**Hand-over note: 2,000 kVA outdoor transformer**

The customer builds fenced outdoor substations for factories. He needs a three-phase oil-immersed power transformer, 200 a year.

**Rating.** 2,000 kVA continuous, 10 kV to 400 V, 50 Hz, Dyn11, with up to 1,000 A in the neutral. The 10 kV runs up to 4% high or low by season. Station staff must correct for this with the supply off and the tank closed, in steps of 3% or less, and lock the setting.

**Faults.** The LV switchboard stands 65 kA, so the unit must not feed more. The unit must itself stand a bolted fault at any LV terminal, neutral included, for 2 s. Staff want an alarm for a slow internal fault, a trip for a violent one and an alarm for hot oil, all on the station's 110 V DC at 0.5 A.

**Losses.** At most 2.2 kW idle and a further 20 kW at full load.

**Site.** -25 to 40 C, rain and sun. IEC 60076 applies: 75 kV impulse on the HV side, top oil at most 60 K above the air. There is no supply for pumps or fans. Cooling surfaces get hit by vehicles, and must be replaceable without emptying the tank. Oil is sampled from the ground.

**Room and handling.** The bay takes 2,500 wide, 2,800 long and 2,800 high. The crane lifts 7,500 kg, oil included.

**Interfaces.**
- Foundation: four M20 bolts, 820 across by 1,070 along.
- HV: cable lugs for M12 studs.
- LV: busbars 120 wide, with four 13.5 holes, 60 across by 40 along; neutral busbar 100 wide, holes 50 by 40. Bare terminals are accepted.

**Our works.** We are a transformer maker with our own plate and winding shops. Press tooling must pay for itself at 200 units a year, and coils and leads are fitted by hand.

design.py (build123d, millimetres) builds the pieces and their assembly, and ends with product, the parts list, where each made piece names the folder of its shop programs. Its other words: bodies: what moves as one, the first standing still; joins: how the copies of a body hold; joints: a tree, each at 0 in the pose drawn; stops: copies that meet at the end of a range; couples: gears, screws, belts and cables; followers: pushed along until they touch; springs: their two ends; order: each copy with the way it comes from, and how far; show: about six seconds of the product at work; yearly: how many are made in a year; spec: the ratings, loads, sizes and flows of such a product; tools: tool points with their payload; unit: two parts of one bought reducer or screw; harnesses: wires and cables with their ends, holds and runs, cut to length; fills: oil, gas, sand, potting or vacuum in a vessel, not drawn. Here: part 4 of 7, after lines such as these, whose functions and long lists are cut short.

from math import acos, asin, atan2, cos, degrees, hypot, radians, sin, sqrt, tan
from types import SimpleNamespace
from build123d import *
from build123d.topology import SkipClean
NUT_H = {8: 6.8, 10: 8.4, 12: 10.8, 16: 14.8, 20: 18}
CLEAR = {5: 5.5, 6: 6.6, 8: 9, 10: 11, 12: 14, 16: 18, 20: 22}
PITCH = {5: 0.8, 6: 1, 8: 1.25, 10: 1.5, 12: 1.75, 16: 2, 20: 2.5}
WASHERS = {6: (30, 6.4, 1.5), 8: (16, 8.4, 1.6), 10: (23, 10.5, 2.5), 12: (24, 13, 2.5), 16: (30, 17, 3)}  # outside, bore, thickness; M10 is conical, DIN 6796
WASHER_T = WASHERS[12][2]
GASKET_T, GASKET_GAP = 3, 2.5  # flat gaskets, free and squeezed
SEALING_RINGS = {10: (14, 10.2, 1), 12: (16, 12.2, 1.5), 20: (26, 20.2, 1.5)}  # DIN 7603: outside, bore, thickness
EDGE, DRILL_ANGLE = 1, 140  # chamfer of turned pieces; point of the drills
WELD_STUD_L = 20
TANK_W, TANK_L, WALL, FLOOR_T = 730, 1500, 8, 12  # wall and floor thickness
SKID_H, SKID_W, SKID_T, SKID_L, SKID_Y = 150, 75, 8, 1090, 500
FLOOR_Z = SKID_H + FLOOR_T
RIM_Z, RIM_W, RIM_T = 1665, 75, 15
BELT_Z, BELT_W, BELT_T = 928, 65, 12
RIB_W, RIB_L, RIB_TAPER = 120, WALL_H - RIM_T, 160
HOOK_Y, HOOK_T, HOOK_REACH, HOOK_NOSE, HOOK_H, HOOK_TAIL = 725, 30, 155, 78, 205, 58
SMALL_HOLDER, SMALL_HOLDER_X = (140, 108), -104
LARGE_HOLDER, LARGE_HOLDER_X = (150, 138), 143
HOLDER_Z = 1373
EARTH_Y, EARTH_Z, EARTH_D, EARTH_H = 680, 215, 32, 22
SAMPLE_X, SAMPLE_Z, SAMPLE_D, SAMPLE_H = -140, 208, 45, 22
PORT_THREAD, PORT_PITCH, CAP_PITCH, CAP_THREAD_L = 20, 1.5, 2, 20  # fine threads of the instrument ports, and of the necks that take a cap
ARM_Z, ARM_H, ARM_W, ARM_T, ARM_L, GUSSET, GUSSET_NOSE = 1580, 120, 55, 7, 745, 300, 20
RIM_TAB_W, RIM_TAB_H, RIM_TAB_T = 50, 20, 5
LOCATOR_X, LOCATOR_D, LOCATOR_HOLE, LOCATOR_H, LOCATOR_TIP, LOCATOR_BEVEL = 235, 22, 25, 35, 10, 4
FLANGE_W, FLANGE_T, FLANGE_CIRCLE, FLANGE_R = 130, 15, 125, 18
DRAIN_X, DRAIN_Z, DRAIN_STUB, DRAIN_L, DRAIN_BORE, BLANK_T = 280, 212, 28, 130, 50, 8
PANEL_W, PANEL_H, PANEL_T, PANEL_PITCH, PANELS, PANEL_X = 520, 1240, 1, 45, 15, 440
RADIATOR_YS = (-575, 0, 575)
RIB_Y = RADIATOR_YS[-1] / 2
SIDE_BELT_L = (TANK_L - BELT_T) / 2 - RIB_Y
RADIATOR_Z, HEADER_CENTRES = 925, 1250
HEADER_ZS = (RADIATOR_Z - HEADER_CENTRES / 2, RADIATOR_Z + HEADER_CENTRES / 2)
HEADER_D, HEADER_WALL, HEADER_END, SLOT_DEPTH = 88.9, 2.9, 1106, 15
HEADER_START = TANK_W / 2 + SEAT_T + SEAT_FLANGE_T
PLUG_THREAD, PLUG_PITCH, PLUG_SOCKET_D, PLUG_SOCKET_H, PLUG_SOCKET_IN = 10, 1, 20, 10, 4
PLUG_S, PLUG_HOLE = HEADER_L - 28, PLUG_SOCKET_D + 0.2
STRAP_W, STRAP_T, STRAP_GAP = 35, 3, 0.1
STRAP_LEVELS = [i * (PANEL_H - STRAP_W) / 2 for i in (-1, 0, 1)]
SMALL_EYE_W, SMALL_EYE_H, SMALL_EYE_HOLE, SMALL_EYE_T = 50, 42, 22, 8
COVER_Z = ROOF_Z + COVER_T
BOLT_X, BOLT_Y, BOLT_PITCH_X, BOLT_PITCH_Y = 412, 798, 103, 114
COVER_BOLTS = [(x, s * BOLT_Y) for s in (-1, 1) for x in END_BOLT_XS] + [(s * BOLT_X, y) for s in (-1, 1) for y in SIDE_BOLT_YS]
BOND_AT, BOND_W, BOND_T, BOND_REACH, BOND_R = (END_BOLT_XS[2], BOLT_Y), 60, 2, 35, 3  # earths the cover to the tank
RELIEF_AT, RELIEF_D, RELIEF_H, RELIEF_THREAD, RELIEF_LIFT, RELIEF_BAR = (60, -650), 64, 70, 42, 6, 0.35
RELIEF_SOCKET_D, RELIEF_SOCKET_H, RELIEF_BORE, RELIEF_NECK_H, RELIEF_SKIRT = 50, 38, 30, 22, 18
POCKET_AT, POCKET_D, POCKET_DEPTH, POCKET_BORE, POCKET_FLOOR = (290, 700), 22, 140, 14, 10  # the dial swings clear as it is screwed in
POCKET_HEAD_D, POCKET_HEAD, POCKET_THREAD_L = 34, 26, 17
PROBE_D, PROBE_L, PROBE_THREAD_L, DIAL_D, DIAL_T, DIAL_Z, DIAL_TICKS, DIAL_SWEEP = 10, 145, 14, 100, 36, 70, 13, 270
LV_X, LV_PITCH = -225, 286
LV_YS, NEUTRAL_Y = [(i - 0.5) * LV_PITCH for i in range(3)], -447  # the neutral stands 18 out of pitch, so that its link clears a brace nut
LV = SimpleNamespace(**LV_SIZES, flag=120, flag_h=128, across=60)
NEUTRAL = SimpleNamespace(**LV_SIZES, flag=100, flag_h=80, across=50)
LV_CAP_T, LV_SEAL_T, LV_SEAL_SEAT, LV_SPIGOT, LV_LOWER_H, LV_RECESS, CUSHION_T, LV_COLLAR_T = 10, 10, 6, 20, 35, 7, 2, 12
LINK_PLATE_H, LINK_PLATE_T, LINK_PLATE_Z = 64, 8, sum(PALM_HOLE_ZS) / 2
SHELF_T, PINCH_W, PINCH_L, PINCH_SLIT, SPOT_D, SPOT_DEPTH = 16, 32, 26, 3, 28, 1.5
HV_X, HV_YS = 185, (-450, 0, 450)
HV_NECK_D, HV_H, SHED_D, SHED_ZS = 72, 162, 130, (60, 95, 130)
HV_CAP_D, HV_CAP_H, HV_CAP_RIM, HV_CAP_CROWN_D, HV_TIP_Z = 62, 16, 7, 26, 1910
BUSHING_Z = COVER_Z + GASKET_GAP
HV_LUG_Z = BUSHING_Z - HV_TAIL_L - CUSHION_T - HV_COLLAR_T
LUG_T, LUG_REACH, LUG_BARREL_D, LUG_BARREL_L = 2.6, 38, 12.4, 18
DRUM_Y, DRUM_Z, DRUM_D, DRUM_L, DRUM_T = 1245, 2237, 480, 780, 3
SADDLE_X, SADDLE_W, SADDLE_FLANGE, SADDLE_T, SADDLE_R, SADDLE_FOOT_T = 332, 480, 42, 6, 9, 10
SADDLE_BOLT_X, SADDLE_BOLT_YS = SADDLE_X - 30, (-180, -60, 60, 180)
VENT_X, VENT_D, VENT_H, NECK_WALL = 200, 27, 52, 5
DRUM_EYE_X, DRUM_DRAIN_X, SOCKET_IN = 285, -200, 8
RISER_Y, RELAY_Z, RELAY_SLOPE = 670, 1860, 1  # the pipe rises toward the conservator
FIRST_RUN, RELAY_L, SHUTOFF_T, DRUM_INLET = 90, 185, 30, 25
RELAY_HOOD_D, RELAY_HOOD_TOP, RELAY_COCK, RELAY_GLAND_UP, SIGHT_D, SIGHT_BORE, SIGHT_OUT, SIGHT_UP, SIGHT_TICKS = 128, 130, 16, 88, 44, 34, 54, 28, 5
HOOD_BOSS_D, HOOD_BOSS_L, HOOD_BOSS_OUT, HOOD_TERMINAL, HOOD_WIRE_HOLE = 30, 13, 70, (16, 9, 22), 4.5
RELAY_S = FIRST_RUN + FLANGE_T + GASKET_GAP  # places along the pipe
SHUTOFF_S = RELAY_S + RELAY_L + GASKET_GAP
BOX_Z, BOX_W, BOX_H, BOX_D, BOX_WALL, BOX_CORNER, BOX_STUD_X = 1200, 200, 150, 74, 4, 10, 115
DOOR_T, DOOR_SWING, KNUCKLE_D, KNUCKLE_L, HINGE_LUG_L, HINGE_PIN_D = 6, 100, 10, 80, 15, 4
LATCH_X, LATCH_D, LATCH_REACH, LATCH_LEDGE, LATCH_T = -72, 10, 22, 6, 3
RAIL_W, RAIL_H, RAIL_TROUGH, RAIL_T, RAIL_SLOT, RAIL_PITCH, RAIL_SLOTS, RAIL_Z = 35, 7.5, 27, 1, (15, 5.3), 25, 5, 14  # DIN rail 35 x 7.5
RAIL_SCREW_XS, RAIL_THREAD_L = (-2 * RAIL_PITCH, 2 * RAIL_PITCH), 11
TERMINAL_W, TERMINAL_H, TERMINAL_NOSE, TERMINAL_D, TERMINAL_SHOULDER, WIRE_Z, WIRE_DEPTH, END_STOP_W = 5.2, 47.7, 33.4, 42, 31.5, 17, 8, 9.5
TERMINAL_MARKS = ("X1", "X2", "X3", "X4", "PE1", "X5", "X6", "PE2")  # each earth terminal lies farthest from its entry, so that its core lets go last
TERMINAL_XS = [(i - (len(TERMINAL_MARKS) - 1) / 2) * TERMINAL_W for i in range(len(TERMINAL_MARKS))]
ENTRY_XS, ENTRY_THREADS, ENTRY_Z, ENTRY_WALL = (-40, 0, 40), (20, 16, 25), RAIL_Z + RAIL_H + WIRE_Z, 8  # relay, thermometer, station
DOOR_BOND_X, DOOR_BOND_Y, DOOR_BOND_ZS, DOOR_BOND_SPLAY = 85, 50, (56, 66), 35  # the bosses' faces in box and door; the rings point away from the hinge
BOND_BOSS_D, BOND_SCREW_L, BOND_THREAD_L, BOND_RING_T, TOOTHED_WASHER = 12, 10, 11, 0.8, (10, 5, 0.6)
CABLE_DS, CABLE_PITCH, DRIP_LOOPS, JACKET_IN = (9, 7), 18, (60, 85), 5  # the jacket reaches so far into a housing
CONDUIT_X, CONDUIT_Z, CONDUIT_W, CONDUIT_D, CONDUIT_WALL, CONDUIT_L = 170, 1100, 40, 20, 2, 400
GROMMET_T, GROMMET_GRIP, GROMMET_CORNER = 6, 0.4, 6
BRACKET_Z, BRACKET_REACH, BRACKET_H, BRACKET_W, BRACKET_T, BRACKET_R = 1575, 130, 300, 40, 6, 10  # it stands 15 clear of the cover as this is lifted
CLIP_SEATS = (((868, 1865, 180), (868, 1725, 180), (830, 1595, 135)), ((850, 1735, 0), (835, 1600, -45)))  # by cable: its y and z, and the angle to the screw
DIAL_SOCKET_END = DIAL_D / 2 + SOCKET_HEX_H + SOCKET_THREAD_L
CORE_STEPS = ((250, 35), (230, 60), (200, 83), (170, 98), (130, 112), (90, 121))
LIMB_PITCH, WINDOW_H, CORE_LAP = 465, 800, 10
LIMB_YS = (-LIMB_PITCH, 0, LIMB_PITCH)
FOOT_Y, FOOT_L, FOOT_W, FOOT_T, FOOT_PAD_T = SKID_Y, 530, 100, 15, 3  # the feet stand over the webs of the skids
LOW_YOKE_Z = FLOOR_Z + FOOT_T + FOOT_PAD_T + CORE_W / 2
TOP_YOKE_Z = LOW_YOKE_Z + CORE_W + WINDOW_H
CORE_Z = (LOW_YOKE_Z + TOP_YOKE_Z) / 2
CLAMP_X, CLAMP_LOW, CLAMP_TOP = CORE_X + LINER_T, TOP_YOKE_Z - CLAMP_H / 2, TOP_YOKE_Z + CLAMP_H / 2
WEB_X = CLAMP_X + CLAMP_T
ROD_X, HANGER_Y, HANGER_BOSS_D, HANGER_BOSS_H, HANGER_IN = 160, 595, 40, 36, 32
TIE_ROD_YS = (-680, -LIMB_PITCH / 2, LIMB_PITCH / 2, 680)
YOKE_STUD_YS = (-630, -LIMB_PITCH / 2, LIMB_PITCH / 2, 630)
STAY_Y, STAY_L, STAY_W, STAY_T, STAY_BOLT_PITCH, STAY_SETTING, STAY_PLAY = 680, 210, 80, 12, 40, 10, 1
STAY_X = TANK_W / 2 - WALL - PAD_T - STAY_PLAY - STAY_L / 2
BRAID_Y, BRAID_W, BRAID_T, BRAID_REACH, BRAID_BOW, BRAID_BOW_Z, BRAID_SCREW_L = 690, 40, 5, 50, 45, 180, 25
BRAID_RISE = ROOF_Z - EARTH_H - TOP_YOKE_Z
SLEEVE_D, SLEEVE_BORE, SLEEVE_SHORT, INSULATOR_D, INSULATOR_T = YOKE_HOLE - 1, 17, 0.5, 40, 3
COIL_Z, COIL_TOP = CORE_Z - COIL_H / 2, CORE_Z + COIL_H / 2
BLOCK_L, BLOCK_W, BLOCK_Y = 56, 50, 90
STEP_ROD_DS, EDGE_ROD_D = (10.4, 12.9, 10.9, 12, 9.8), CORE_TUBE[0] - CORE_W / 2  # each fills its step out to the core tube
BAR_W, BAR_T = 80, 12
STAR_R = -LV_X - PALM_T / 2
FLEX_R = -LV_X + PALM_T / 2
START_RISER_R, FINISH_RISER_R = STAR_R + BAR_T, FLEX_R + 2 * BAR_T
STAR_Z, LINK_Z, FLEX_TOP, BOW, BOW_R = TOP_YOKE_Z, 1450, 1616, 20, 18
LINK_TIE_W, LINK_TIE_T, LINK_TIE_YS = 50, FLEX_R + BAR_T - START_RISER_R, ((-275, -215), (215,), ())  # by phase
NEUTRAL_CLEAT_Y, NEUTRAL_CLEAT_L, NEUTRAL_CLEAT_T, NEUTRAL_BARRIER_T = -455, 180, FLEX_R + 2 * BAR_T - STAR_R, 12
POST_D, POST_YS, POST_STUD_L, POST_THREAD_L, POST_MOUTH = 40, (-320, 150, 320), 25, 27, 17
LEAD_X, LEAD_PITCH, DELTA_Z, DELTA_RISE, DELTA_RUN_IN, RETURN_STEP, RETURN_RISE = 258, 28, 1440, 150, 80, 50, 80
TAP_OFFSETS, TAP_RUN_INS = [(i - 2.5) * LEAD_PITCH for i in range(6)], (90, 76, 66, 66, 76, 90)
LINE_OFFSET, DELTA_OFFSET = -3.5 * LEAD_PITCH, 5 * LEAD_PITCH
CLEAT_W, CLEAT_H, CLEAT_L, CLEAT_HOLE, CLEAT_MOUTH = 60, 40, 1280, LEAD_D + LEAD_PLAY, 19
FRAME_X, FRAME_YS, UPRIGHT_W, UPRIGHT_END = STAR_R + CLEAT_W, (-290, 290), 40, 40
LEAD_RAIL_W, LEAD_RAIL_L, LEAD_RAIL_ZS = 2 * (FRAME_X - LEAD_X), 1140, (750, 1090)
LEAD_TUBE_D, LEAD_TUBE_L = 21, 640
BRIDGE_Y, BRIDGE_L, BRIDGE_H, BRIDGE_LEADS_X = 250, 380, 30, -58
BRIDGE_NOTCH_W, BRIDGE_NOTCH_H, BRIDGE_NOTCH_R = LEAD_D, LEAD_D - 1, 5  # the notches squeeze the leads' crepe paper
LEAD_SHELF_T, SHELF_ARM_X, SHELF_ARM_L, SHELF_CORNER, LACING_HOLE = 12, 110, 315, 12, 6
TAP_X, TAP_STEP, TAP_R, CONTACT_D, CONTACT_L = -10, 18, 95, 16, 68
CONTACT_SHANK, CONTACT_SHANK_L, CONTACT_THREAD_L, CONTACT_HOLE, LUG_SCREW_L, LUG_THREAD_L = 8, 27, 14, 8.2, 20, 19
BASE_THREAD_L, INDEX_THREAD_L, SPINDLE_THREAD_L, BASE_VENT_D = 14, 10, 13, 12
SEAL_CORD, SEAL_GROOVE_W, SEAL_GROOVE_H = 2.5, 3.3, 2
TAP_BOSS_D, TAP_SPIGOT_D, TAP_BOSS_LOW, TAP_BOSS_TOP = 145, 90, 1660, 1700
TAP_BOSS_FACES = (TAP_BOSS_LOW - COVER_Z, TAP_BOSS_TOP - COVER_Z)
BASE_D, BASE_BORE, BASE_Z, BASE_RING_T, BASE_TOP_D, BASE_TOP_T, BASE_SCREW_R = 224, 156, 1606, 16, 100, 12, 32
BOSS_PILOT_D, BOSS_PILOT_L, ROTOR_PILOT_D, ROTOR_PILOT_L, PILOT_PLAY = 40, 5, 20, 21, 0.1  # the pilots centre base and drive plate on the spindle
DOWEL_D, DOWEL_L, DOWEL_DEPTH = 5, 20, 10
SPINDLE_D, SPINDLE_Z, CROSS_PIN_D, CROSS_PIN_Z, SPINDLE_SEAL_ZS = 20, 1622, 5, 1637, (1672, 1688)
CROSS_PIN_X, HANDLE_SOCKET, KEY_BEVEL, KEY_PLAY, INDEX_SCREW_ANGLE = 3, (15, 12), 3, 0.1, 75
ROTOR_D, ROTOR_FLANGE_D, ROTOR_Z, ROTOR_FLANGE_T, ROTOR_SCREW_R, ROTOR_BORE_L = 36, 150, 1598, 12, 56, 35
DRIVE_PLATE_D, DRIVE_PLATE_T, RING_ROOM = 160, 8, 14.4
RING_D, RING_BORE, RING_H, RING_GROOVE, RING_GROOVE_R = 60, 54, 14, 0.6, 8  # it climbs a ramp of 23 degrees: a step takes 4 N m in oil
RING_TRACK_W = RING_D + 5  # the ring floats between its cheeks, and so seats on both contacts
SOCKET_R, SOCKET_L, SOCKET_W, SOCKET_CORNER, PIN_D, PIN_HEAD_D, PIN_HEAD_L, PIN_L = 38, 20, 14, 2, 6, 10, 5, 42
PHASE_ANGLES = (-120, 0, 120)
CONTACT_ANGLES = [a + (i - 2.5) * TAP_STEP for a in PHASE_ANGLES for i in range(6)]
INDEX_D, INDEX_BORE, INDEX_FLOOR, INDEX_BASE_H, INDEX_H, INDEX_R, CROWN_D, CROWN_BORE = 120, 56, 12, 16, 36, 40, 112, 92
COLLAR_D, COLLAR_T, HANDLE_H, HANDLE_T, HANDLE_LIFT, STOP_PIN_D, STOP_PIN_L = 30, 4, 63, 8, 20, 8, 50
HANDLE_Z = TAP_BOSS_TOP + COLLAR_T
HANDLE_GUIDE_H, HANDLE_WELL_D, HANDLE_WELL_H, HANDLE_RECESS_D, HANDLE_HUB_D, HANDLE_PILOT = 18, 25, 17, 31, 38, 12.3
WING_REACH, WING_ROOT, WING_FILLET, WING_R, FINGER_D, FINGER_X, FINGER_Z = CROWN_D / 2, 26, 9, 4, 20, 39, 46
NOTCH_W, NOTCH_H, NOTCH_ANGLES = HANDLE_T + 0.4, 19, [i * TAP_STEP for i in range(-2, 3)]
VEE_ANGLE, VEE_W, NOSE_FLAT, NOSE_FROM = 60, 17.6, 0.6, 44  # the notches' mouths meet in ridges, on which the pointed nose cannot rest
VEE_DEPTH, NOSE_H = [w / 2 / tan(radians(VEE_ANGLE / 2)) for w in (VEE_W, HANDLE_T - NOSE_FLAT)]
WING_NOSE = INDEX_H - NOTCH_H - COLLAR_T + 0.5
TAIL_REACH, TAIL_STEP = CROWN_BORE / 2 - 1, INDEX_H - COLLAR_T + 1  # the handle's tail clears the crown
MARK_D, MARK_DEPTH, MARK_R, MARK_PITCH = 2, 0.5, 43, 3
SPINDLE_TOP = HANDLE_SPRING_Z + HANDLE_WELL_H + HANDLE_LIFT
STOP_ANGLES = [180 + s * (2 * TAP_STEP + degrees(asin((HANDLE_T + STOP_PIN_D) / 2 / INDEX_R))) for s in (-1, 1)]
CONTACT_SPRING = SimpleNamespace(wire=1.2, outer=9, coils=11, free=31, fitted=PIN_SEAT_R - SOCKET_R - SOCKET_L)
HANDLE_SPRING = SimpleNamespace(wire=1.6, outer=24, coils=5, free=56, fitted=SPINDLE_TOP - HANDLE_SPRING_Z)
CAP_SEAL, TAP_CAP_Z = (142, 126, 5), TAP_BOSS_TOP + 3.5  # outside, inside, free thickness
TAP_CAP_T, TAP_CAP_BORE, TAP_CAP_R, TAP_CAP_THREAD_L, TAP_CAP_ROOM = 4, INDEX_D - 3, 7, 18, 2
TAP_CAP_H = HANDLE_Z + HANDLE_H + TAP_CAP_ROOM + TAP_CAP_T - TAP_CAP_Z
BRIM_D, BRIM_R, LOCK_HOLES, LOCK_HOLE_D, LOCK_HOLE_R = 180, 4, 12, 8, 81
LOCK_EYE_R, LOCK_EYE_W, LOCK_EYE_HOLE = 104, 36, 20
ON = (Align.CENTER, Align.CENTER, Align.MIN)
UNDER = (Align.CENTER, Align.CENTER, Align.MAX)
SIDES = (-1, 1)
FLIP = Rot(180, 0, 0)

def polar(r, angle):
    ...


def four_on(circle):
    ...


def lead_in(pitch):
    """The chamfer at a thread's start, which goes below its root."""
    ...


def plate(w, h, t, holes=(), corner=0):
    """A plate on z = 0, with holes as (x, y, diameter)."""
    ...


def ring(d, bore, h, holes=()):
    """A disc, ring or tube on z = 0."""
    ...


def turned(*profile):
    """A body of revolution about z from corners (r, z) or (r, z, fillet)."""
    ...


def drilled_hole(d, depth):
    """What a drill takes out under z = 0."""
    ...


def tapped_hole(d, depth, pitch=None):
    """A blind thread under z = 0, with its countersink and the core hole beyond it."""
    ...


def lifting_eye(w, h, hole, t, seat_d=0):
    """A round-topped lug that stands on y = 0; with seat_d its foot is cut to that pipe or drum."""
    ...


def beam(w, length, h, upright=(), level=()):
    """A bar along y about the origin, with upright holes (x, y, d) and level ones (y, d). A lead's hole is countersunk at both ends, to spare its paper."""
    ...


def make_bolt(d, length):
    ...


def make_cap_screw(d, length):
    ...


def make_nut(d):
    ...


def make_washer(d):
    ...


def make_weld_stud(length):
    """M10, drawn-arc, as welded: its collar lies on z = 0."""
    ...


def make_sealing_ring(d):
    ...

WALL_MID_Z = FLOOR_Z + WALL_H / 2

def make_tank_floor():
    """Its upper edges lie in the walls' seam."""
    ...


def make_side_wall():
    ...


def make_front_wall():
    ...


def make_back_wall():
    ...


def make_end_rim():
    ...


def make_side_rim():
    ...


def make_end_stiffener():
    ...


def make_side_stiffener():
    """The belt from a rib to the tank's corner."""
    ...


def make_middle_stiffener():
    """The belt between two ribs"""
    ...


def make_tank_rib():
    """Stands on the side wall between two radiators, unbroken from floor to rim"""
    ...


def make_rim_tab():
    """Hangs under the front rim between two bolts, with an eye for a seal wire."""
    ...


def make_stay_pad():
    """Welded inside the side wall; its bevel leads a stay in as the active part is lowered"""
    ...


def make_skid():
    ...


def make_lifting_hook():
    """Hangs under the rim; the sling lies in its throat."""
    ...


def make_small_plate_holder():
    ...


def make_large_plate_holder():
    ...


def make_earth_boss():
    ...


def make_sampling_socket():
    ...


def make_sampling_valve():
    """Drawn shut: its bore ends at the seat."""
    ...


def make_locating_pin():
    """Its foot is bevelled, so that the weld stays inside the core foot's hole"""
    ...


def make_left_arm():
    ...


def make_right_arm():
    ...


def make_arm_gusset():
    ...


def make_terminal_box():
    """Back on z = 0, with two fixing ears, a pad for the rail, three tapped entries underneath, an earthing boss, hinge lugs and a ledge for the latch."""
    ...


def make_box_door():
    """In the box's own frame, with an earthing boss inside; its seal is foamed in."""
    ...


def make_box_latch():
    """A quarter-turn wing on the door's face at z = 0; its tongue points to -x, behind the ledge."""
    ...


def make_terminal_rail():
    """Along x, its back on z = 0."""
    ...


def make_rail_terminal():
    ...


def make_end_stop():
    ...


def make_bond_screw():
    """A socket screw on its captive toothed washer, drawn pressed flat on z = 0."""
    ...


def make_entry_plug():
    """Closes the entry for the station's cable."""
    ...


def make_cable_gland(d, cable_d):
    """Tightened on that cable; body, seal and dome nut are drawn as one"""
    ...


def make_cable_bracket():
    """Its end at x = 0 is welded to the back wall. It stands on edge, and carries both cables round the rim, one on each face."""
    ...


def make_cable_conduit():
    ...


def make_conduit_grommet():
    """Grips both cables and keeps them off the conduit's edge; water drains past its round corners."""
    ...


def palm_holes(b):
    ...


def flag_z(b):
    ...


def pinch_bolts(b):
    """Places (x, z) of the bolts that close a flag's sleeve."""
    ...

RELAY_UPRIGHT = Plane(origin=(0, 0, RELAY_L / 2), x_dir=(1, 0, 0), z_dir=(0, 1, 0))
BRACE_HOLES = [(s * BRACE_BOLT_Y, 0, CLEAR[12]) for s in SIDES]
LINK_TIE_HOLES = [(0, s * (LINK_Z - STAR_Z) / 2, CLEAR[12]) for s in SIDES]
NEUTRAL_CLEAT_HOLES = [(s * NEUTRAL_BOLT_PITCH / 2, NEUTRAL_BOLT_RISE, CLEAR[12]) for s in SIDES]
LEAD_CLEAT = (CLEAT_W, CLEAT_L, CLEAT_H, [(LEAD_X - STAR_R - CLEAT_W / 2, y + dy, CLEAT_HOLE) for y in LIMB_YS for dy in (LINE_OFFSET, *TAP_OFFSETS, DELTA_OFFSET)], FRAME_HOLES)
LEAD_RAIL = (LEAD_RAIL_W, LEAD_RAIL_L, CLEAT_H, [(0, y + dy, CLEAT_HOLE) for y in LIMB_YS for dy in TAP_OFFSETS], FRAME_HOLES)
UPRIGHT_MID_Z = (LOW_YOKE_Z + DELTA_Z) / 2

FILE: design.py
UPRIGHT = (UPRIGHT_W, DELTA_Z - LOW_YOKE_Z + 2 * UPRIGHT_END, UPRIGHT_W, [(0, DELTA_Z - UPRIGHT_MID_Z, LEAD_TUBE_D)],
           [(z - UPRIGHT_MID_Z, CLEAR[10]) for z in (LOW_YOKE_Z, *LEAD_RAIL_ZS, TOP_YOKE_Z)])
BRIDGE_HOLES = [(s * ROD_X, 0, CLEAR[10]) for s in SIDES]
BRIDGE_LANES = [BRIDGE_LEADS_X + dx for dx in TAP_OFFSETS]
LACING_HOLES = [(SHELF_ARM_X, LIMB_PITCH - BRIDGE_Y + (i - 3) * LEAD_PITCH, LACING_HOLE) for i in range(7)]


def make_lead_cleat():
    """Every HV lead rises through it, beside the upper clamp."""
    return beam(*LEAD_CLEAT)


def make_lead_rail():
    """Holds the tap leads in front of the coils."""
    return beam(*LEAD_RAIL)


def make_frame_upright():
    """Carries the rails, and at its top the tube of the long lead that closes the delta."""
    return beam(*UPRIGHT)


def make_lead_tube():
    """Hard paper; it carries the long delta lead past the middle phase's leads."""
    return ring(LEAD_TUBE_D - 0.2, CLEAT_HOLE, LEAD_TUBE_L)


def make_lead_shelf():
    """Lies on two posts, and keeps an outer phase's tap leads off the yoke. They are laced to its arm with cotton tape, through the holes between them."""
    with BuildPart() as part:
        with BuildSketch() as outline:
            Rectangle(BRIDGE_L, POST_D)
            with Locations((SHELF_ARM_X, 0)):
                Rectangle(POST_D, SHELF_ARM_L, align=(Align.CENTER, Align.MIN))
            fillet(outline.vertices(), SHELF_CORNER)
            for x, y, d in BRIDGE_HOLES + LACING_HOLES:
                with Locations((x, y)):
                    Circle(d / 2, mode=Mode.SUBTRACT)
        extrude(amount=LEAD_SHELF_T / 2, both=True)
    return part.part


def make_lead_bridge():
    """Clamps the six leads on their shelf, so that no pull reaches the tap changer's lugs."""
    with BuildPart() as part:
        add(plate(BRIDGE_L, POST_D, BRIDGE_H, BRIDGE_HOLES))
        with BuildSketch(Plane.XZ):
            with Locations(*[(x, 0) for x in BRIDGE_LANES]):
                RectangleRounded(BRIDGE_NOTCH_W, 2 * BRIDGE_NOTCH_H, BRIDGE_NOTCH_R)
        extrude(amount=POST_D / 2, both=True, mode=Mode.SUBTRACT)
    return part.part


# ---------------------------------------------------------------- Tap changer

BASE_SCREW_SPOTS = [polar(BASE_SCREW_R, a) for a in PHASE_ANGLES]
ROTOR_SCREW_SPOTS = [polar(-ROTOR_SCREW_R, a) for a in PHASE_ANGLES]
DOWEL_SPOT = (-BASE_SCREW_R, 0)
INDEX_SCREW_SPOTS = [polar(INDEX_R, s * INDEX_SCREW_ANGLE) for s in SIDES]
STOP_PIN_SPOTS = [polar(INDEX_R, a) for a in STOP_ANGLES]
CONTACT_SPOTS = [polar(TAP_R, a) for a in CONTACT_ANGLES]
MARK_SPOTS = [polar(MARK_R - i * MARK_PITCH, a) for tap, a in enumerate(reversed(NOTCH_ANGLES), 1) for i in range(tap)]  # tap 1 has the most turns
LOCK_SPOTS = [polar(LOCK_HOLE_R, 360 * i / LOCK_HOLES) for i in range(LOCK_HOLES)]


def tap_boss_blank():
    low, top = TAP_BOSS_FACES
    bore, pilot, spigot, rim, end = SPINDLE_D / 2, (BOSS_PILOT_D - PILOT_PLAY) / 2, TAP_SPIGOT_D / 2, TAP_BOSS_D / 2, low - BOSS_PILOT_L
    return turned((bore, end), (pilot - EDGE / 2, end), (pilot, end + EDGE / 2), (pilot, low), (spigot - EDGE, low), (spigot, low + EDGE), (spigot, 0), (rim, 0),
                  (rim, top - EDGE), (rim - EDGE, top), (bore + 1, top), (bore, top - 2.5))


def make_tap_boss():
    """Welded into the cover, z = 0 on its top: the spindle's bearing, with a lead-in for the O-rings, a pilot for the base and blind holes from both sides."""
    low, top = TAP_BOSS_FACES
    with BuildPart() as part:
        add(tap_boss_blank())
        with Locations(Pos(*DOWEL_SPOT, low) * FLIP):
            add(drilled_hole(DOWEL_D, DOWEL_DEPTH), mode=Mode.SUBTRACT)
        with Locations(*[Pos(x, y, low) * FLIP for x, y in BASE_SCREW_SPOTS]):
            add(tapped_hole(8, BASE_THREAD_L), mode=Mode.SUBTRACT)
        with Locations(*[(x, y, top) for x, y in INDEX_SCREW_SPOTS]):
            add(tapped_hole(5, INDEX_THREAD_L), mode=Mode.SUBTRACT)
    return part.part


def tap_bell():
    h, rim, inside, crown, eye = TAP_BOSS_LOW - BASE_Z, BASE_D / 2, BASE_BORE / 2, BASE_TOP_D / 2 + 4, BOSS_PILOT_D / 2
    return turned((inside + EDGE, 0), (rim - EDGE, 0), (rim, EDGE), (rim, BASE_RING_T - EDGE), (rim - EDGE, BASE_RING_T), (inside + 6, BASE_RING_T, 2), (crown, h, 4),
                  (eye + EDGE / 2, h), (eye, h - EDGE / 2), (eye, h - BASE_TOP_T), (crown, h - BASE_TOP_T, 4), (inside, BASE_RING_T - 4), (inside, EDGE))


def make_tap_base():
    """An insulating bell whose rim carries the contacts. Its eye and a dowel locate it on the boss; two holes vent it and let the cross pin in."""
    with BuildPart() as part:
        add(tap_bell())
        with Locations(*BASE_SCREW_SPOTS):
            Hole(CLEAR[8] / 2)
        with Locations(DOWEL_SPOT):
            Hole(DOWEL_D / 2)
        with Locations(*CONTACT_SPOTS):
            Hole(CONTACT_HOLE / 2)
        with Locations((CROSS_PIN_X, 0, CROSS_PIN_Z - BASE_Z)):
            Cylinder(BASE_VENT_D / 2, BASE_D, rotation=(90, 0, 0), mode=Mode.SUBTRACT)
    return part.part


def make_fixed_contact():
    """A round contact under z = 0 with an M8 shank; its lower end is tapped for the screw of the tap lead's lug."""
    r, shank, lead = CONTACT_D / 2, CONTACT_SHANK / 2, lead_in(PITCH[CONTACT_SHANK])
    with BuildPart() as part:
        add(turned((0, -CONTACT_L), (r, -CONTACT_L, EDGE / 2), (r, 0), (shank, 0), (shank, CONTACT_SHANK_L - lead), (shank - lead, CONTACT_SHANK_L), (0, CONTACT_SHANK_L)))
        with Locations(Pos(0, 0, -CONTACT_L) * FLIP):
            add(tapped_hole(CONTACT_SHANK, LUG_THREAD_L), mode=Mode.SUBTRACT)
    return part.part


def tap_rotor_blank():
    top, rim, hub, pilot = TAP_BOSS_LOW - BOSS_PILOT_L - 0.2 - ROTOR_Z, ROTOR_FLANGE_D / 2, ROTOR_D / 2, (ROTOR_PILOT_D - PILOT_PLAY) / 2
    return turned((0, -ROTOR_PILOT_L), (pilot - EDGE, -ROTOR_PILOT_L), (pilot, EDGE - ROTOR_PILOT_L), (pilot, 0, 2), (rim - EDGE, 0), (rim, EDGE),
                  (rim, ROTOR_FLANGE_T - EDGE), (rim - EDGE, ROTOR_FLANGE_T), (hub, ROTOR_FLANGE_T, 3), (hub, top - EDGE), (hub - EDGE, top), (0, top))


def make_tap_rotor():
    """The insulating shaft, pinned onto the spindle's end; its pilot centres the drive plate."""
    with BuildPart() as part:
        add(tap_rotor_blank())
        with Locations(part.faces().sort_by(Axis.Z)[-1].center()):
            add(drilled_hole(SPINDLE_D, ROTOR_BORE_L), mode=Mode.SUBTRACT)
        with Locations(*ROTOR_SCREW_SPOTS):
            Hole(3)
        with Locations((CROSS_PIN_X, 0, CROSS_PIN_Z - ROTOR_Z)):
            Cylinder(CROSS_PIN_D / 2, ROTOR_D, rotation=(90, 0, 0), mode=Mode.SUBTRACT)
    return part.part


def make_drive_plate():
    """The rings lie on z = 0, each in a track whose cheeks drive it, and round a socket whose pin only presses it outward."""
    with BuildPart() as part:
        Cylinder(DRIVE_PLATE_D / 2, DRIVE_PLATE_T, align=UNDER)
        with BuildSketch():
            Circle(DRIVE_PLATE_D / 2)
            with PolarLocations(DRIVE_PLATE_D / 2, 3):
                Rectangle(DRIVE_PLATE_D, RING_TRACK_W, mode=Mode.SUBTRACT)
            with PolarLocations(SOCKET_R + SOCKET_L / 2, 3):
                RectangleRounded(SOCKET_L, SOCKET_W, SOCKET_CORNER)
        extrude(amount=RING_ROOM)
        Hole(ROTOR_PILOT_D / 2)
        with Locations((0, 0, RING_H / 2)):
            with PolarLocations(SOCKET_R + SOCKET_L / 2, 3):
                Cylinder(PIN_D / 2, SOCKET_L, rotation=(0, 90, 0), mode=Mode.SUBTRACT)
        with Locations(*ROTOR_SCREW_SPOTS):
            Hole(CLEAR[6] / 2)
    return part.part


def make_contact_ring():
    """Bridges two fixed contacts and rolls over them; the pin's head runs in its groove."""
    with BuildPart() as part:
        add(ring(RING_D, RING_BORE, RING_H))
        fillet(part.edges().filter_by(GeomType.CIRCLE).group_by(SortBy.RADIUS)[-1], EDGE)
        with Locations((0, 0, RING_H / 2)):
            Torus(RING_BORE / 2 + RING_GROOVE - RING_GROOVE_R, RING_GROOVE_R, mode=Mode.SUBTRACT)
    return part.part


def make_contact_pin():
    """The spring bears under the head at z = 0; the round head presses inside the ring."""
    r, head = PIN_D / 2 - 0.04, PIN_HEAD_D / 2
    with BuildPart() as part:
        with BuildSketch(Plane.XZ):
            with BuildLine():
                Polyline((0, head), (0, -PIN_L), (r - EDGE / 2, -PIN_L), (r, EDGE / 2 - PIN_L), (r, 0), (head, 0))
                RadiusArc((0, head), (head, 0), head)
            make_face()
        revolve(axis=Axis.Z)
    return part.part


def make_contact_spring():
    return ring(CONTACT_SPRING.outer, CONTACT_SPRING.outer - 2 * CONTACT_SPRING.wire, CONTACT_SPRING.fitted)


def tap_spindle_blank():
    r, collar, top = SPINDLE_D / 2 - 0.03, TAP_BOSS_TOP - SPINDLE_Z, SPINDLE_TOP - SPINDLE_Z
    return turned((0, 0), (r - 1, 0), (r, 2.5), (r, collar), (COLLAR_D / 2, collar), (COLLAR_D / 2, collar + COLLAR_T), (r, collar + COLLAR_T),
                  (r, top - 2), (r - 2, top), (0, top))


def key_outline(play=0):
    """The corners of the handle's socket or, less the play, of the spindle's flats."""
    x, y = [(size - play) / 2 for size in HANDLE_SOCKET]
    return [(x, -y), (x, y), (KEY_BEVEL - x, y), (-x, y - KEY_BEVEL), (-x, KEY_BEVEL - y), (KEY_BEVEL - x, -y)]


def make_tap_spindle():
    """Two O-rings seal it in the boss; the handle slides on its flats."""
    with BuildPart() as part:
        add(tap_spindle_blank())
        with BuildSketch(Plane.XY.offset(HANDLE_Z - SPINDLE_Z)):
            Circle(COLLAR_D / 2)
            Polygon(*key_outline(KEY_PLAY), align=None, mode=Mode.SUBTRACT)
        extrude(amount=SPINDLE_TOP - HANDLE_Z, mode=Mode.SUBTRACT)
        with Locations(*[(0, 0, z - SPINDLE_Z - SEAL_GROOVE_W / 2) for z in SPINDLE_SEAL_ZS]):
            add(ring(SPINDLE_D, SPINDLE_D - 2 * SEAL_GROOVE_H, SEAL_GROOVE_W), mode=Mode.SUBTRACT)
        with Locations((CROSS_PIN_X, 0, CROSS_PIN_Z - SPINDLE_Z)):
            Cylinder(CROSS_PIN_D / 2, SPINDLE_D, rotation=(90, 0, 0), mode=Mode.SUBTRACT)
        with Locations((0, 0, SPINDLE_TOP - SPINDLE_Z)):
            add(tapped_hole(6, SPINDLE_THREAD_L), mode=Mode.SUBTRACT)
    return part.part

def index_ring_blank():
    bore, r, crown, inside, lead = INDEX_BORE / 2, INDEX_D / 2, CROWN_D / 2, CROWN_BORE / 2, lead_in(CAP_PITCH)
    return turned((bore, 0), (r - lead, 0), (r, lead), (r, INDEX_BASE_H - lead), (r - lead, INDEX_BASE_H), (crown, INDEX_BASE_H), (crown, INDEX_H),
                  (inside, INDEX_H), (inside, INDEX_FLOOR), (bore, INDEX_FLOOR))


def make_index_ring():
    """Five notches on one side of the crown lock the handle, and dots count the taps; the cap screws onto its base."""
    with BuildPart() as part:
        add(index_ring_blank())
        for angle in NOTCH_ANGLES:
            with BuildSketch(Plane(origin=(0, 0, INDEX_H), x_dir=polar(1, angle + 90), z_dir=polar(1, angle))):
                Rectangle(NOTCH_W, NOTCH_H, align=(Align.CENTER, Align.MAX))
                Polygon((0, -VEE_DEPTH), (VEE_W / 2, 0), (-VEE_W / 2, 0), align=None)
            extrude(amount=INDEX_D / 2, mode=Mode.SUBTRACT)
        with Locations(*INDEX_SCREW_SPOTS):
            Hole(CLEAR[5] / 2)
        with Locations(*STOP_PIN_SPOTS):
            Hole(STOP_PIN_D / 2)
        with Locations(*[(x, y, INDEX_FLOOR) for x, y in MARK_SPOTS]):
            add(drilled_hole(MARK_D, MARK_DEPTH), mode=Mode.SUBTRACT)
    return part.part


def handle_plan():
    with BuildSketch() as plan:
        Circle(HANDLE_HUB_D / 2)
        Rectangle(2 * WING_REACH, HANDLE_T)
        fillet(plan.vertices().filter_by_position(Axis.X, -WING_ROOT, WING_ROOT), WING_FILLET)
    return plan.sketch


def nose_bevel():
    """What is cut from one flank of a nose, along +x from its round run-out."""
    foot = (HANDLE_T - NOSE_FLAT) / 2
    with BuildPart() as part:
        with BuildSketch(Plane.YZ):
            Polygon((-foot, 0), (foot, 0), (0, NOSE_H), align=None)
        extrude(amount=WING_REACH)
        Cone(foot, 0, NOSE_H, align=ON)
    return part.part


def make_tap_handle():
    """A wing with two finger holes, on a hub that houses its spring; its pointed nose drops into a notch, and its tail swings between the stop pins."""
    with BuildPart() as part:
        extrude(handle_plan(), amount=HANDLE_H)
        fillet(part.edges().filter_by(Axis.Y).group_by(Axis.Z)[-1], WING_R)
        with PolarLocations((WING_ROOT + WING_REACH) / 2, 2):
            Box(WING_REACH - WING_ROOT, HANDLE_T, WING_NOSE, align=ON, mode=Mode.SUBTRACT)
        with Locations((-WING_REACH, 0)):
            Box(2 * (WING_REACH - TAIL_REACH), HANDLE_T, TAIL_STEP, align=ON, mode=Mode.SUBTRACT)
        with Locations(*[(NOSE_FROM, s * HANDLE_T / 2, WING_NOSE) for s in SIDES]):
            add(nose_bevel(), mode=Mode.SUBTRACT)
        with Locations(*[(s * FINGER_X, 0, FINGER_Z) for s in SIDES]):
            Cylinder(FINGER_D / 2, HANDLE_T, rotation=(90, 0, 0), mode=Mode.SUBTRACT)
        Hole(HANDLE_PILOT / 2)
        with BuildSketch():
            Polygon(*key_outline(), align=None)
        extrude(amount=HANDLE_H, mode=Mode.SUBTRACT)
        for d, floor in ((HANDLE_WELL_D, HANDLE_GUIDE_H), (HANDLE_RECESS_D, HANDLE_GUIDE_H + HANDLE_WELL_H)):
            with Locations((0, 0, floor)):
                Cylinder(d / 2, HANDLE_H, align=ON, mode=Mode.SUBTRACT)
    return part.part


def make_handle_spring():
    """Keeps the handle in its notch."""
    return ring(HANDLE_SPRING.outer, HANDLE_SPRING.outer - 2 * HANDLE_SPRING.wire, HANDLE_SPRING.fitted)


def tap_cap_blank():
    r, t = TAP_CAP_BORE / 2, TAP_CAP_T
    return turned((r, 0, BRIM_R + t), (BRIM_D / 2, 0), (BRIM_D / 2, t), (r + t, t, BRIM_R), (r + t, TAP_CAP_H, TAP_CAP_R + t), (0, TAP_CAP_H),
                  (0, TAP_CAP_H - t), (r, TAP_CAP_H - t, TAP_CAP_R))


def make_tap_cap():
    """A spun hat that screws onto the index ring, but not over a handle that is out of its notch. The brim is its grip, and its holes take a padlock."""
    with BuildPart() as part:
        add(tap_cap_blank())
        Cylinder(INDEX_D / 2, TAP_CAP_THREAD_L, align=ON, mode=Mode.SUBTRACT)
        with Locations(*LOCK_SPOTS):
            Hole(LOCK_HOLE_D / 2)
    return part.part


def make_cap_seal():
    """Closed-cell sponge under the brim, which keeps the rain out."""
    return ring(*CAP_SEAL)


def make_padlock_eye():
    return lifting_eye(LOCK_EYE_W, SMALL_EYE_H, LOCK_EYE_HOLE, SMALL_EYE_T)


# ---------------------------------------------------------------- Places

RIGHT, LEFT, BACK, FRONT, UP, DOWN = (1, 0, 0), (-1, 0, 0), (0, 1, 0), (0, -1, 0), (0, 0, 1), (0, 0, -1)


def at(x, y, z, way=UP, along=None):
    """A place whose z points that way; if that is level, its y is up."""
    return Location(Plane(origin=(x, y, z), x_dir=along or (RIGHT if abs(way[2]) > 0.5 else Vector(UP).cross(Vector(way))), z_dir=way))


def side(s):
    """Turns what is drawn for the right or back (1) to the left or front (-1)."""
    return Rot(0, 0, 90 - 90 * s)


def point(place, x=0, y=0, z=0):
    return [round(v, 3) for v in (place * Pos(x, y, z)).position]


def way_of(place, x=0, y=0, z=0):
    return [round(v, 5) for v in (place * Pos(x, y, z)).position - place.position]


def along_drain(s):
    return at(DRAIN_X, -TANK_L / 2 - s, DRAIN_Z, FRONT)


def along_relay(s):
    return at(0, RISER_Y, RELAY_Z, RELAY_WAY) * Pos(0, 0, s)


def on_flange(place, circle=FLANGE_CIRCLE):
    return [place * Pos(x, y) for x, y in four_on(circle)]


def rod_seats(step):
    """That step's four corners on every limb."""
    r = STEP_ROD_DS[step] / 2
    return [Pos(s * (CORE_STEPS[step][1] + r), y + t * (CORE_STEPS[step + 1][0] / 2 + r), COIL_Z) for y in LIMB_YS for s in SIDES for t in SIDES]


SQUEEZED = Pos(0, 0, (GASKET_GAP - GASKET_T) / 2)
RELAY_WAY = (0, *polar(1, RELAY_SLOPE))
DRAIN_S = DRAIN_STUB + FLANGE_T + GASKET_GAP
BLANK_S = DRAIN_S + DRAIN_L + GASKET_GAP
DRAIN = along_drain(DRAIN_S + DRAIN_L / 2)
SHUTOFF = along_relay(SHUTOFF_S + SHUTOFF_T / 2)
RADIATORS = [side(s) * Pos(0, s * y, 0) for s in SIDES for y in RADIATOR_YS]
SEATS = [r * at(TANK_W / 2, 0, z, RIGHT) for r in RADIATORS for z in HEADER_ZS]
HEADERS = [r * at(HEADER_START, 0, z, RIGHT) * side(s) for r in RADIATORS for s, z in zip(SIDES, HEADER_ZS)]
PLUGS = [h * at(0, HEADER_D / 2 + PLUG_SOCKET_H, PLUG_S, BACK) for h in HEADERS]
BOLT_SEATS = [(x, y, BOND_T if (x, y) == BOND_AT else 0) for x, y in COVER_BOLTS]
SKINS = [at(PANEL_X + i * PANEL_PITCH, 0, RADIATOR_Z, way) for i in range(PANELS) for way in (LEFT, RIGHT)]
STRAPS = [at(PANEL_X + (PANELS - 1) * PANEL_PITCH / 2, s * (PANEL_W / 2 + STRAP_GAP), RADIATOR_Z + level, (0, s, 0)) for s in SIDES for level in STRAP_LEVELS]
EARTHS = [side(s) * at(TANK_W / 2, EARTH_Y, EARTH_Z, RIGHT) for s in SIDES]
BOX = at(0, TANK_L / 2, BOX_Z, BACK)
ENTRIES = [BOX * at(x, -BOX_H / 2, ENTRY_Z, FRONT) for x in ENTRY_XS]
TERMINALS = {mark: BOX * Pos(x, 0, RAIL_Z + RAIL_H) for mark, x in zip(TERMINAL_MARKS, TERMINAL_XS)}
DOOR_BONDS = [BOX * Pos(DOOR_BOND_X, s * DOOR_BOND_Y, z) * Rot(90 + 90 * s, 0, 90 + DOOR_BOND_SPLAY) for s, z in zip(SIDES, DOOR_BOND_ZS)]
LATCH = BOX * Pos(LATCH_X, 0, BOX_D + DOOR_T)
CONDUIT = Pos(CONDUIT_X, (TANK_L + CONDUIT_D) / 2, CONDUIT_Z)
RELIEF = Pos(*RELIEF_AT, COVER_Z + RELIEF_SOCKET_H + GASKET_GAP - RELIEF_SKIRT)
THERMOMETER = Pos(*POCKET_AT, COVER_Z + POCKET_HEAD)
DIAL_PLUG = THERMOMETER * at(-DIAL_SOCKET_END, 0, DIAL_Z, LEFT, BACK)
HOOD = along_relay(RELAY_S) * RELAY_UPRIGHT.location
HOOD_ENTRY = HOOD * at(-HOOD_BOSS_OUT, 0, RELAY_GLAND_UP, LEFT)
CLIPS = [[at(CONDUIT_X + s * BRACKET_T / 2, y, z, (s, 0, 0), (0, *polar(1, a))) for y, z, a in seats] for s, seats in zip(SIDES, CLIP_SEATS)]
LVS, HVS = [Pos(LV_X, y, 0) for y in (*LV_YS, NEUTRAL_Y)], [Pos(HV_X, y, 0) for y in HV_YS]  # the last LV bushing is the neutral's
PINCHES = [p * at(x, -PINCH_W / 2, flag_z(LV) + z, FRONT) for p in LVS for x, z in pinch_bolts(LV)]
PALMS = [*[at(-FLEX_R - BAR_T - LINK_PLATE_T, y + dy, z, LEFT) for y in LV_YS for dy, z in palm_holes(LV)], *[at(-FLEX_R, NEUTRAL_Y + dy, z, LEFT) for dy, z in palm_holes(NEUTRAL)]]
LINK_TIES = [at(-START_RISER_R, y, (STAR_Z + LINK_Z) / 2, LEFT) for ys in LINK_TIE_YS for y in ys]
LINK_TIE_BOLTS = [tie * Pos(0, y, LINK_TIE_T + BAR_T * (y > 0)) for _, y, _ in LINK_TIE_HOLES for tie in LINK_TIES]
NEUTRAL_CLEAT = at(BAR_T - STAR_R, NEUTRAL_CLEAT_Y, LINK_Z, LEFT)
NEUTRAL_BOLTS = [NEUTRAL_CLEAT * Pos(x, y) for x, y, _ in NEUTRAL_CLEAT_HOLES]
HV_CLAMPS = [p * Pos(0, 0, COVER_Z) * Rot(0, 0, a) for p in HVS for a in range(45, 360, 90)]
HV_CAP_Z = BUSHING_Z + HV_H + CUSHION_T
HV_TERMINAL_Z = HV_CAP_Z + HV_CAP_H + NUT_H[12]
RETURN_X = FRAME_X + UPRIGHT_W / 2
LINE_WAYS = [(LEAD_X - HV_X, limb_y + LINE_OFFSET - y, 0) for limb_y, y in zip(LIMB_YS, HV_YS)]  # each lug points to where its lead rises
DELTA_WAYS = [(RETURN_X - HV_X, RETURN_RISE, 0), FRONT, FRONT]
HV_LUGS = [p * at(0, 0, HV_LUG_Z - i * LUG_T, DOWN, way) for p, *ways in zip(HVS, LINE_WAYS, DELTA_WAYS) for i, way in enumerate(ways)]
DRUM_TOP, DRUM_LOW = DRUM_Z + DRUM_D / 2, DRUM_Z - DRUM_D / 2
NIPPLES = [at(VENT_X, DRUM_Y, DRUM_TOP), at(DRUM_DRAIN_X, DRUM_Y, DRUM_LOW, DOWN)]
SADDLE_BOLTS = [Pos(s * SADDLE_BOLT_X, DRUM_Y + y, 0) for s in SIDES for y in SADDLE_BOLT_YS]
LIMBS = [Pos(0, y, 0) for y in LIMB_YS]
YOKE_ZS = (LOW_YOKE_Z, TOP_YOKE_Z)
FOOT_BLOCKS = [Pos(s * ROD_X, t * FOOT_Y, FLOOR_Z + FOOT_T) for t in SIDES for s in SIDES]
TIE_RODS = [Pos(s * ROD_X, y, 0) for s in SIDES for y in TIE_ROD_YS]
HANGERS = [Pos(s * ROD_X, t * HANGER_Y, 0) for s in SIDES for t in SIDES]
STAYS = [side(s) * Pos(STAY_X, t * STAY_Y, CLAMP_TOP) for s in SIDES for t in SIDES]
STAY_BOLTS = [stay * Pos(ROD_X - STAY_X, s * STAY_BOLT_PITCH / 2) for stay in STAYS for s in SIDES]
BRAID = Pos(-CLAMP_X, BRAID_Y, TOP_YOKE_Z)
BRAID_BOSS = BRAID * at(BRAID_REACH, 0, BRAID_RISE + EARTH_H, DOWN)
STAR_POSTS = [at(-WEB_X, y, TOP_YOKE_Z, LEFT) for y in POST_YS]
FRAME_POSTS, CLEAT_POSTS = [[at(WEB_X, y, z, RIGHT) for y in FRAME_YS] for z in YOKE_ZS]
BRIDGE_POSTS = [Pos(s * ROD_X, t * BRIDGE_Y, CLAMP_TOP) for s in SIDES for t in SIDES]
POSTS = STAR_POSTS + BRIDGE_POSTS + CLEAT_POSTS
RAIL_BOLTS = [at(FRAME_X, y, z, RIGHT) for z in LEAD_RAIL_ZS for y in FRAME_YS]
EARTHED_ENDS, INSULATED_ENDS = [[at(s * WEB_X, y, z, (s, 0, 0)) for z in YOKE_ZS for y in YOKE_STUD_YS[1:3]] for s in SIDES]
YOKE_NUTS = [at(s * (WEB_X + (WASHERS[16][2] + INSULATOR_T * (s > 0)) * (abs(y) < LIMB_PITCH)), y, z, (s, 0, 0)) for z in YOKE_ZS for s in SIDES for y in YOKE_STUD_YS]
BLOCKS = [limb * Pos(s * ROD_X, t * BLOCK_Y) for s in SIDES for limb in LIMBS for t in SIDES]
COIL_HALVES = [limb * Pos(0, 0, CORE_Z) * Rot(turn, 0, 0) for limb in LIMBS for turn in (0, 180)]
BRACES = [at(-START_RISER_R, y, STAR_Z, LEFT) for y in LIMB_YS]
BRACE_BOLTS = [brace * Pos(x, y) for brace in BRACES for x, y, _ in BRACE_HOLES]
TAP = Pos(TAP_X, 0, 0)
POLES = [TAP * Rot(0, 0, a) for a in PHASE_ANGLES]
BASE_SCREWS = [pole * at(BASE_SCREW_R, 0, TAP_BOSS_LOW - BASE_TOP_T, DOWN) for pole in POLES]
TAP_LUGS = [TAP * Rot(0, 0, a) * at(TAP_R, 0, BASE_Z - CONTACT_L, DOWN) for a in CONTACT_ANGLES]


def placed(piece, places):
    return [place * piece for place in places]


def raised(places, z):
    return [place * Pos(0, 0, z) for place in places]


def hung(places, z):
    return [place * Pos(0, 0, z) * FLIP for place in places]


def coil_ends(margin):
    return [limb * Pos(0, 0, z) for limb in LIMBS for z in (COIL_Z, COIL_TOP - margin)]


if __name__ == "__main__":
    nut_m10, nut_m12, nut_m16, washer_m12 = make_nut(10), make_nut(12), make_nut(16), make_washer(12)
    assembly = Compound(children=[
        Pos(0, 0, SKID_H) * make_tank_floor(),  # Tank floor
        *placed(make_skid(), [side(s) * Pos(0, SKID_Y, SKID_H / 2) * Rot(0, 0, 90) for s in SIDES]),  # Skid
        *placed(make_side_wall(), [side(s) * at(TANK_W / 2 - WALL, 0, WALL_MID_Z, RIGHT) for s in SIDES]),  # Side wall
        at(0, WALL - TANK_L / 2, WALL_MID_Z, FRONT) * make_front_wall(),  # Front wall
        at(0, TANK_L / 2 - WALL, WALL_MID_Z, BACK) * make_back_wall(),  # Back wall
        *placed(make_end_rim(), [side(s) * Pos(0, (TANK_L + RIM_W) / 2, RIM_Z - RIM_T) for s in SIDES]),  # End rim
        *placed(make_side_rim(), [side(s) * Pos((TANK_W + RIM_W) / 2, 0, RIM_Z - RIM_T) for s in SIDES]),  # Side rim
        *placed(make_end_stiffener(), [side(s) * Pos(0, (TANK_L + BELT_W) / 2, BELT_Z) for s in SIDES]),  # End stiffener
        *placed(make_side_stiffener(), [side(s) * Pos((TANK_W + BELT_W) / 2, t * (TANK_L - SIDE_BELT_L) / 2, BELT_Z) for s in SIDES for t in SIDES]),  # Side stiffener
        *placed(make_middle_stiffener(), [side(s) * Pos((TANK_W + BELT_W) / 2, 0, BELT_Z) for s in SIDES]),  # Middle stiffener
        *placed(make_tank_rib(), [side(s) * at(TANK_W / 2, t * RIB_Y, FLOOR_Z + RIB_L / 2, FRONT) for s in SIDES for t in SIDES]),  # Tank rib
        *placed(make_stay_pad(), [side(s) * at(TANK_W / 2 - WALL, t * STAY_Y, CLAMP_TOP + STAY_T, LEFT) for s in SIDES for t in SIDES]),  # Stay pad
        at(BOLT_PITCH_X / 2, RIM_TAB_T / 2 - BOLT_Y, RIM_Z - RIM_T - RIM_TAB_H / 2, FRONT) * make_rim_tab(),  # Rim tab
        *placed(make_lifting_hook(), [side(s) * at(TANK_W / 2, t * HOOK_Y, RIM_Z - RIM_T, FRONT) for s in SIDES for t in SIDES]),  # Lifting hook
        at(SMALL_HOLDER_X, -TANK_L / 2, HOLDER_Z + SMALL_HOLDER[1] / 2, FRONT) * make_small_plate_holder(),  # Small plate holder
        at(LARGE_HOLDER_X, -TANK_L / 2, HOLDER_Z + LARGE_HOLDER[1] / 2, FRONT) * make_large_plate_holder(),  # Large plate holder
        *placed(make_earth_boss(), [*EARTHS, BRAID_BOSS]),  # Earth boss
        *placed(washer_m12, raised(EARTHS, EARTH_H)),  # Earth washer
        *placed(make_bolt(12, 20), raised(EARTHS, EARTH_H + WASHER_T)),  # Earth bolt
        at(SAMPLE_X, -TANK_L / 2, SAMPLE_Z, FRONT) * make_sampling_socket(),  # Sampling socket
        at(SAMPLE_X, -TANK_L / 2 - SAMPLE_H, SAMPLE_Z, FRONT) * make_sealing_ring(PORT_THREAD),  # Sampling ring
        at(SAMPLE_X, -TANK_L / 2 - SAMPLE_H - SEALING_RINGS[PORT_THREAD][2], SAMPLE_Z, FRONT) * make_sampling_valve(),  # Sampling valve
        *placed(make_locating_pin(), [Pos(s * LOCATOR_X, t * FOOT_Y, FLOOR_Z) for t in SIDES for s in SIDES]),  # Locating pin
        Pos(-SADDLE_X, (TANK_L + ARM_L) / 2, ARM_Z - ARM_H / 2) * make_left_arm(),  # Left arm

        Pos(SADDLE_X, (TANK_L + ARM_L) / 2, ARM_Z - ARM_H / 2) * make_right_arm(),  # Right arm
        *placed(make_arm_gusset(), [at(s * (SADDLE_X - ARM_W / 2), TANK_L / 2, ARM_Z - ARM_H, RIGHT) for s in SIDES]),  # Arm gusset
        *placed(make_weld_stud(WELD_STUD_L), [BOX * Pos(s * BOX_STUD_X, 0) for s in SIDES]),  # Box stud
        BOX * make_terminal_box(),  # Terminal box
        *placed(nut_m10, [BOX * Pos(s * BOX_STUD_X, 0, BOX_WALL) for s in SIDES]),  # Box nut
        BOX * make_box_door(),  # Box door
        LATCH * make_box_latch(),  # Box latch
        BOX * Pos(0, 0, RAIL_Z) * make_terminal_rail(),  # Terminal rail
        *placed(make_cap_screw(5, 10), [BOX * Pos(x, 0, RAIL_Z + RAIL_T) for x in RAIL_SCREW_XS]),  # Rail screw
        *placed(make_rail_terminal(), [place for mark, place in TERMINALS.items() if "PE" not in mark]),  # Rail terminal
        TERMINALS["X1"] * Pos(-(TERMINAL_W + END_STOP_W) / 2, 0) * make_end_stop(),  # End stop
        *placed(make_rail_terminal(), [TERMINALS["PE1"], TERMINALS["PE2"]]),  # Earth terminal
        *placed(make_bond_screw(), raised(DOOR_BONDS, BOND_RING_T)),  # Bond screw
        *placed(make_cable_gland(ENTRY_THREADS[0], CABLE_DS[0]), [ENTRIES[0], HOOD_ENTRY]),  # Cable gland
        ENTRIES[1] * make_cable_gland(ENTRY_THREADS[1], CABLE_DS[1]),  # Small cable gland
        ENTRIES[2] * make_entry_plug(),  # Entry plug
        CONDUIT * make_cable_conduit(),  # Cable conduit
        *placed(make_conduit_grommet(), [CONDUIT * Pos(0, 0, z) for z in (0, CONDUIT_L - GROMMET_T)]),  # Conduit grommet
        at(CONDUIT_X - BRACKET_T / 2, TANK_L / 2, BRACKET_Z, RIGHT) * make_cable_bracket(),  # Cable bracket
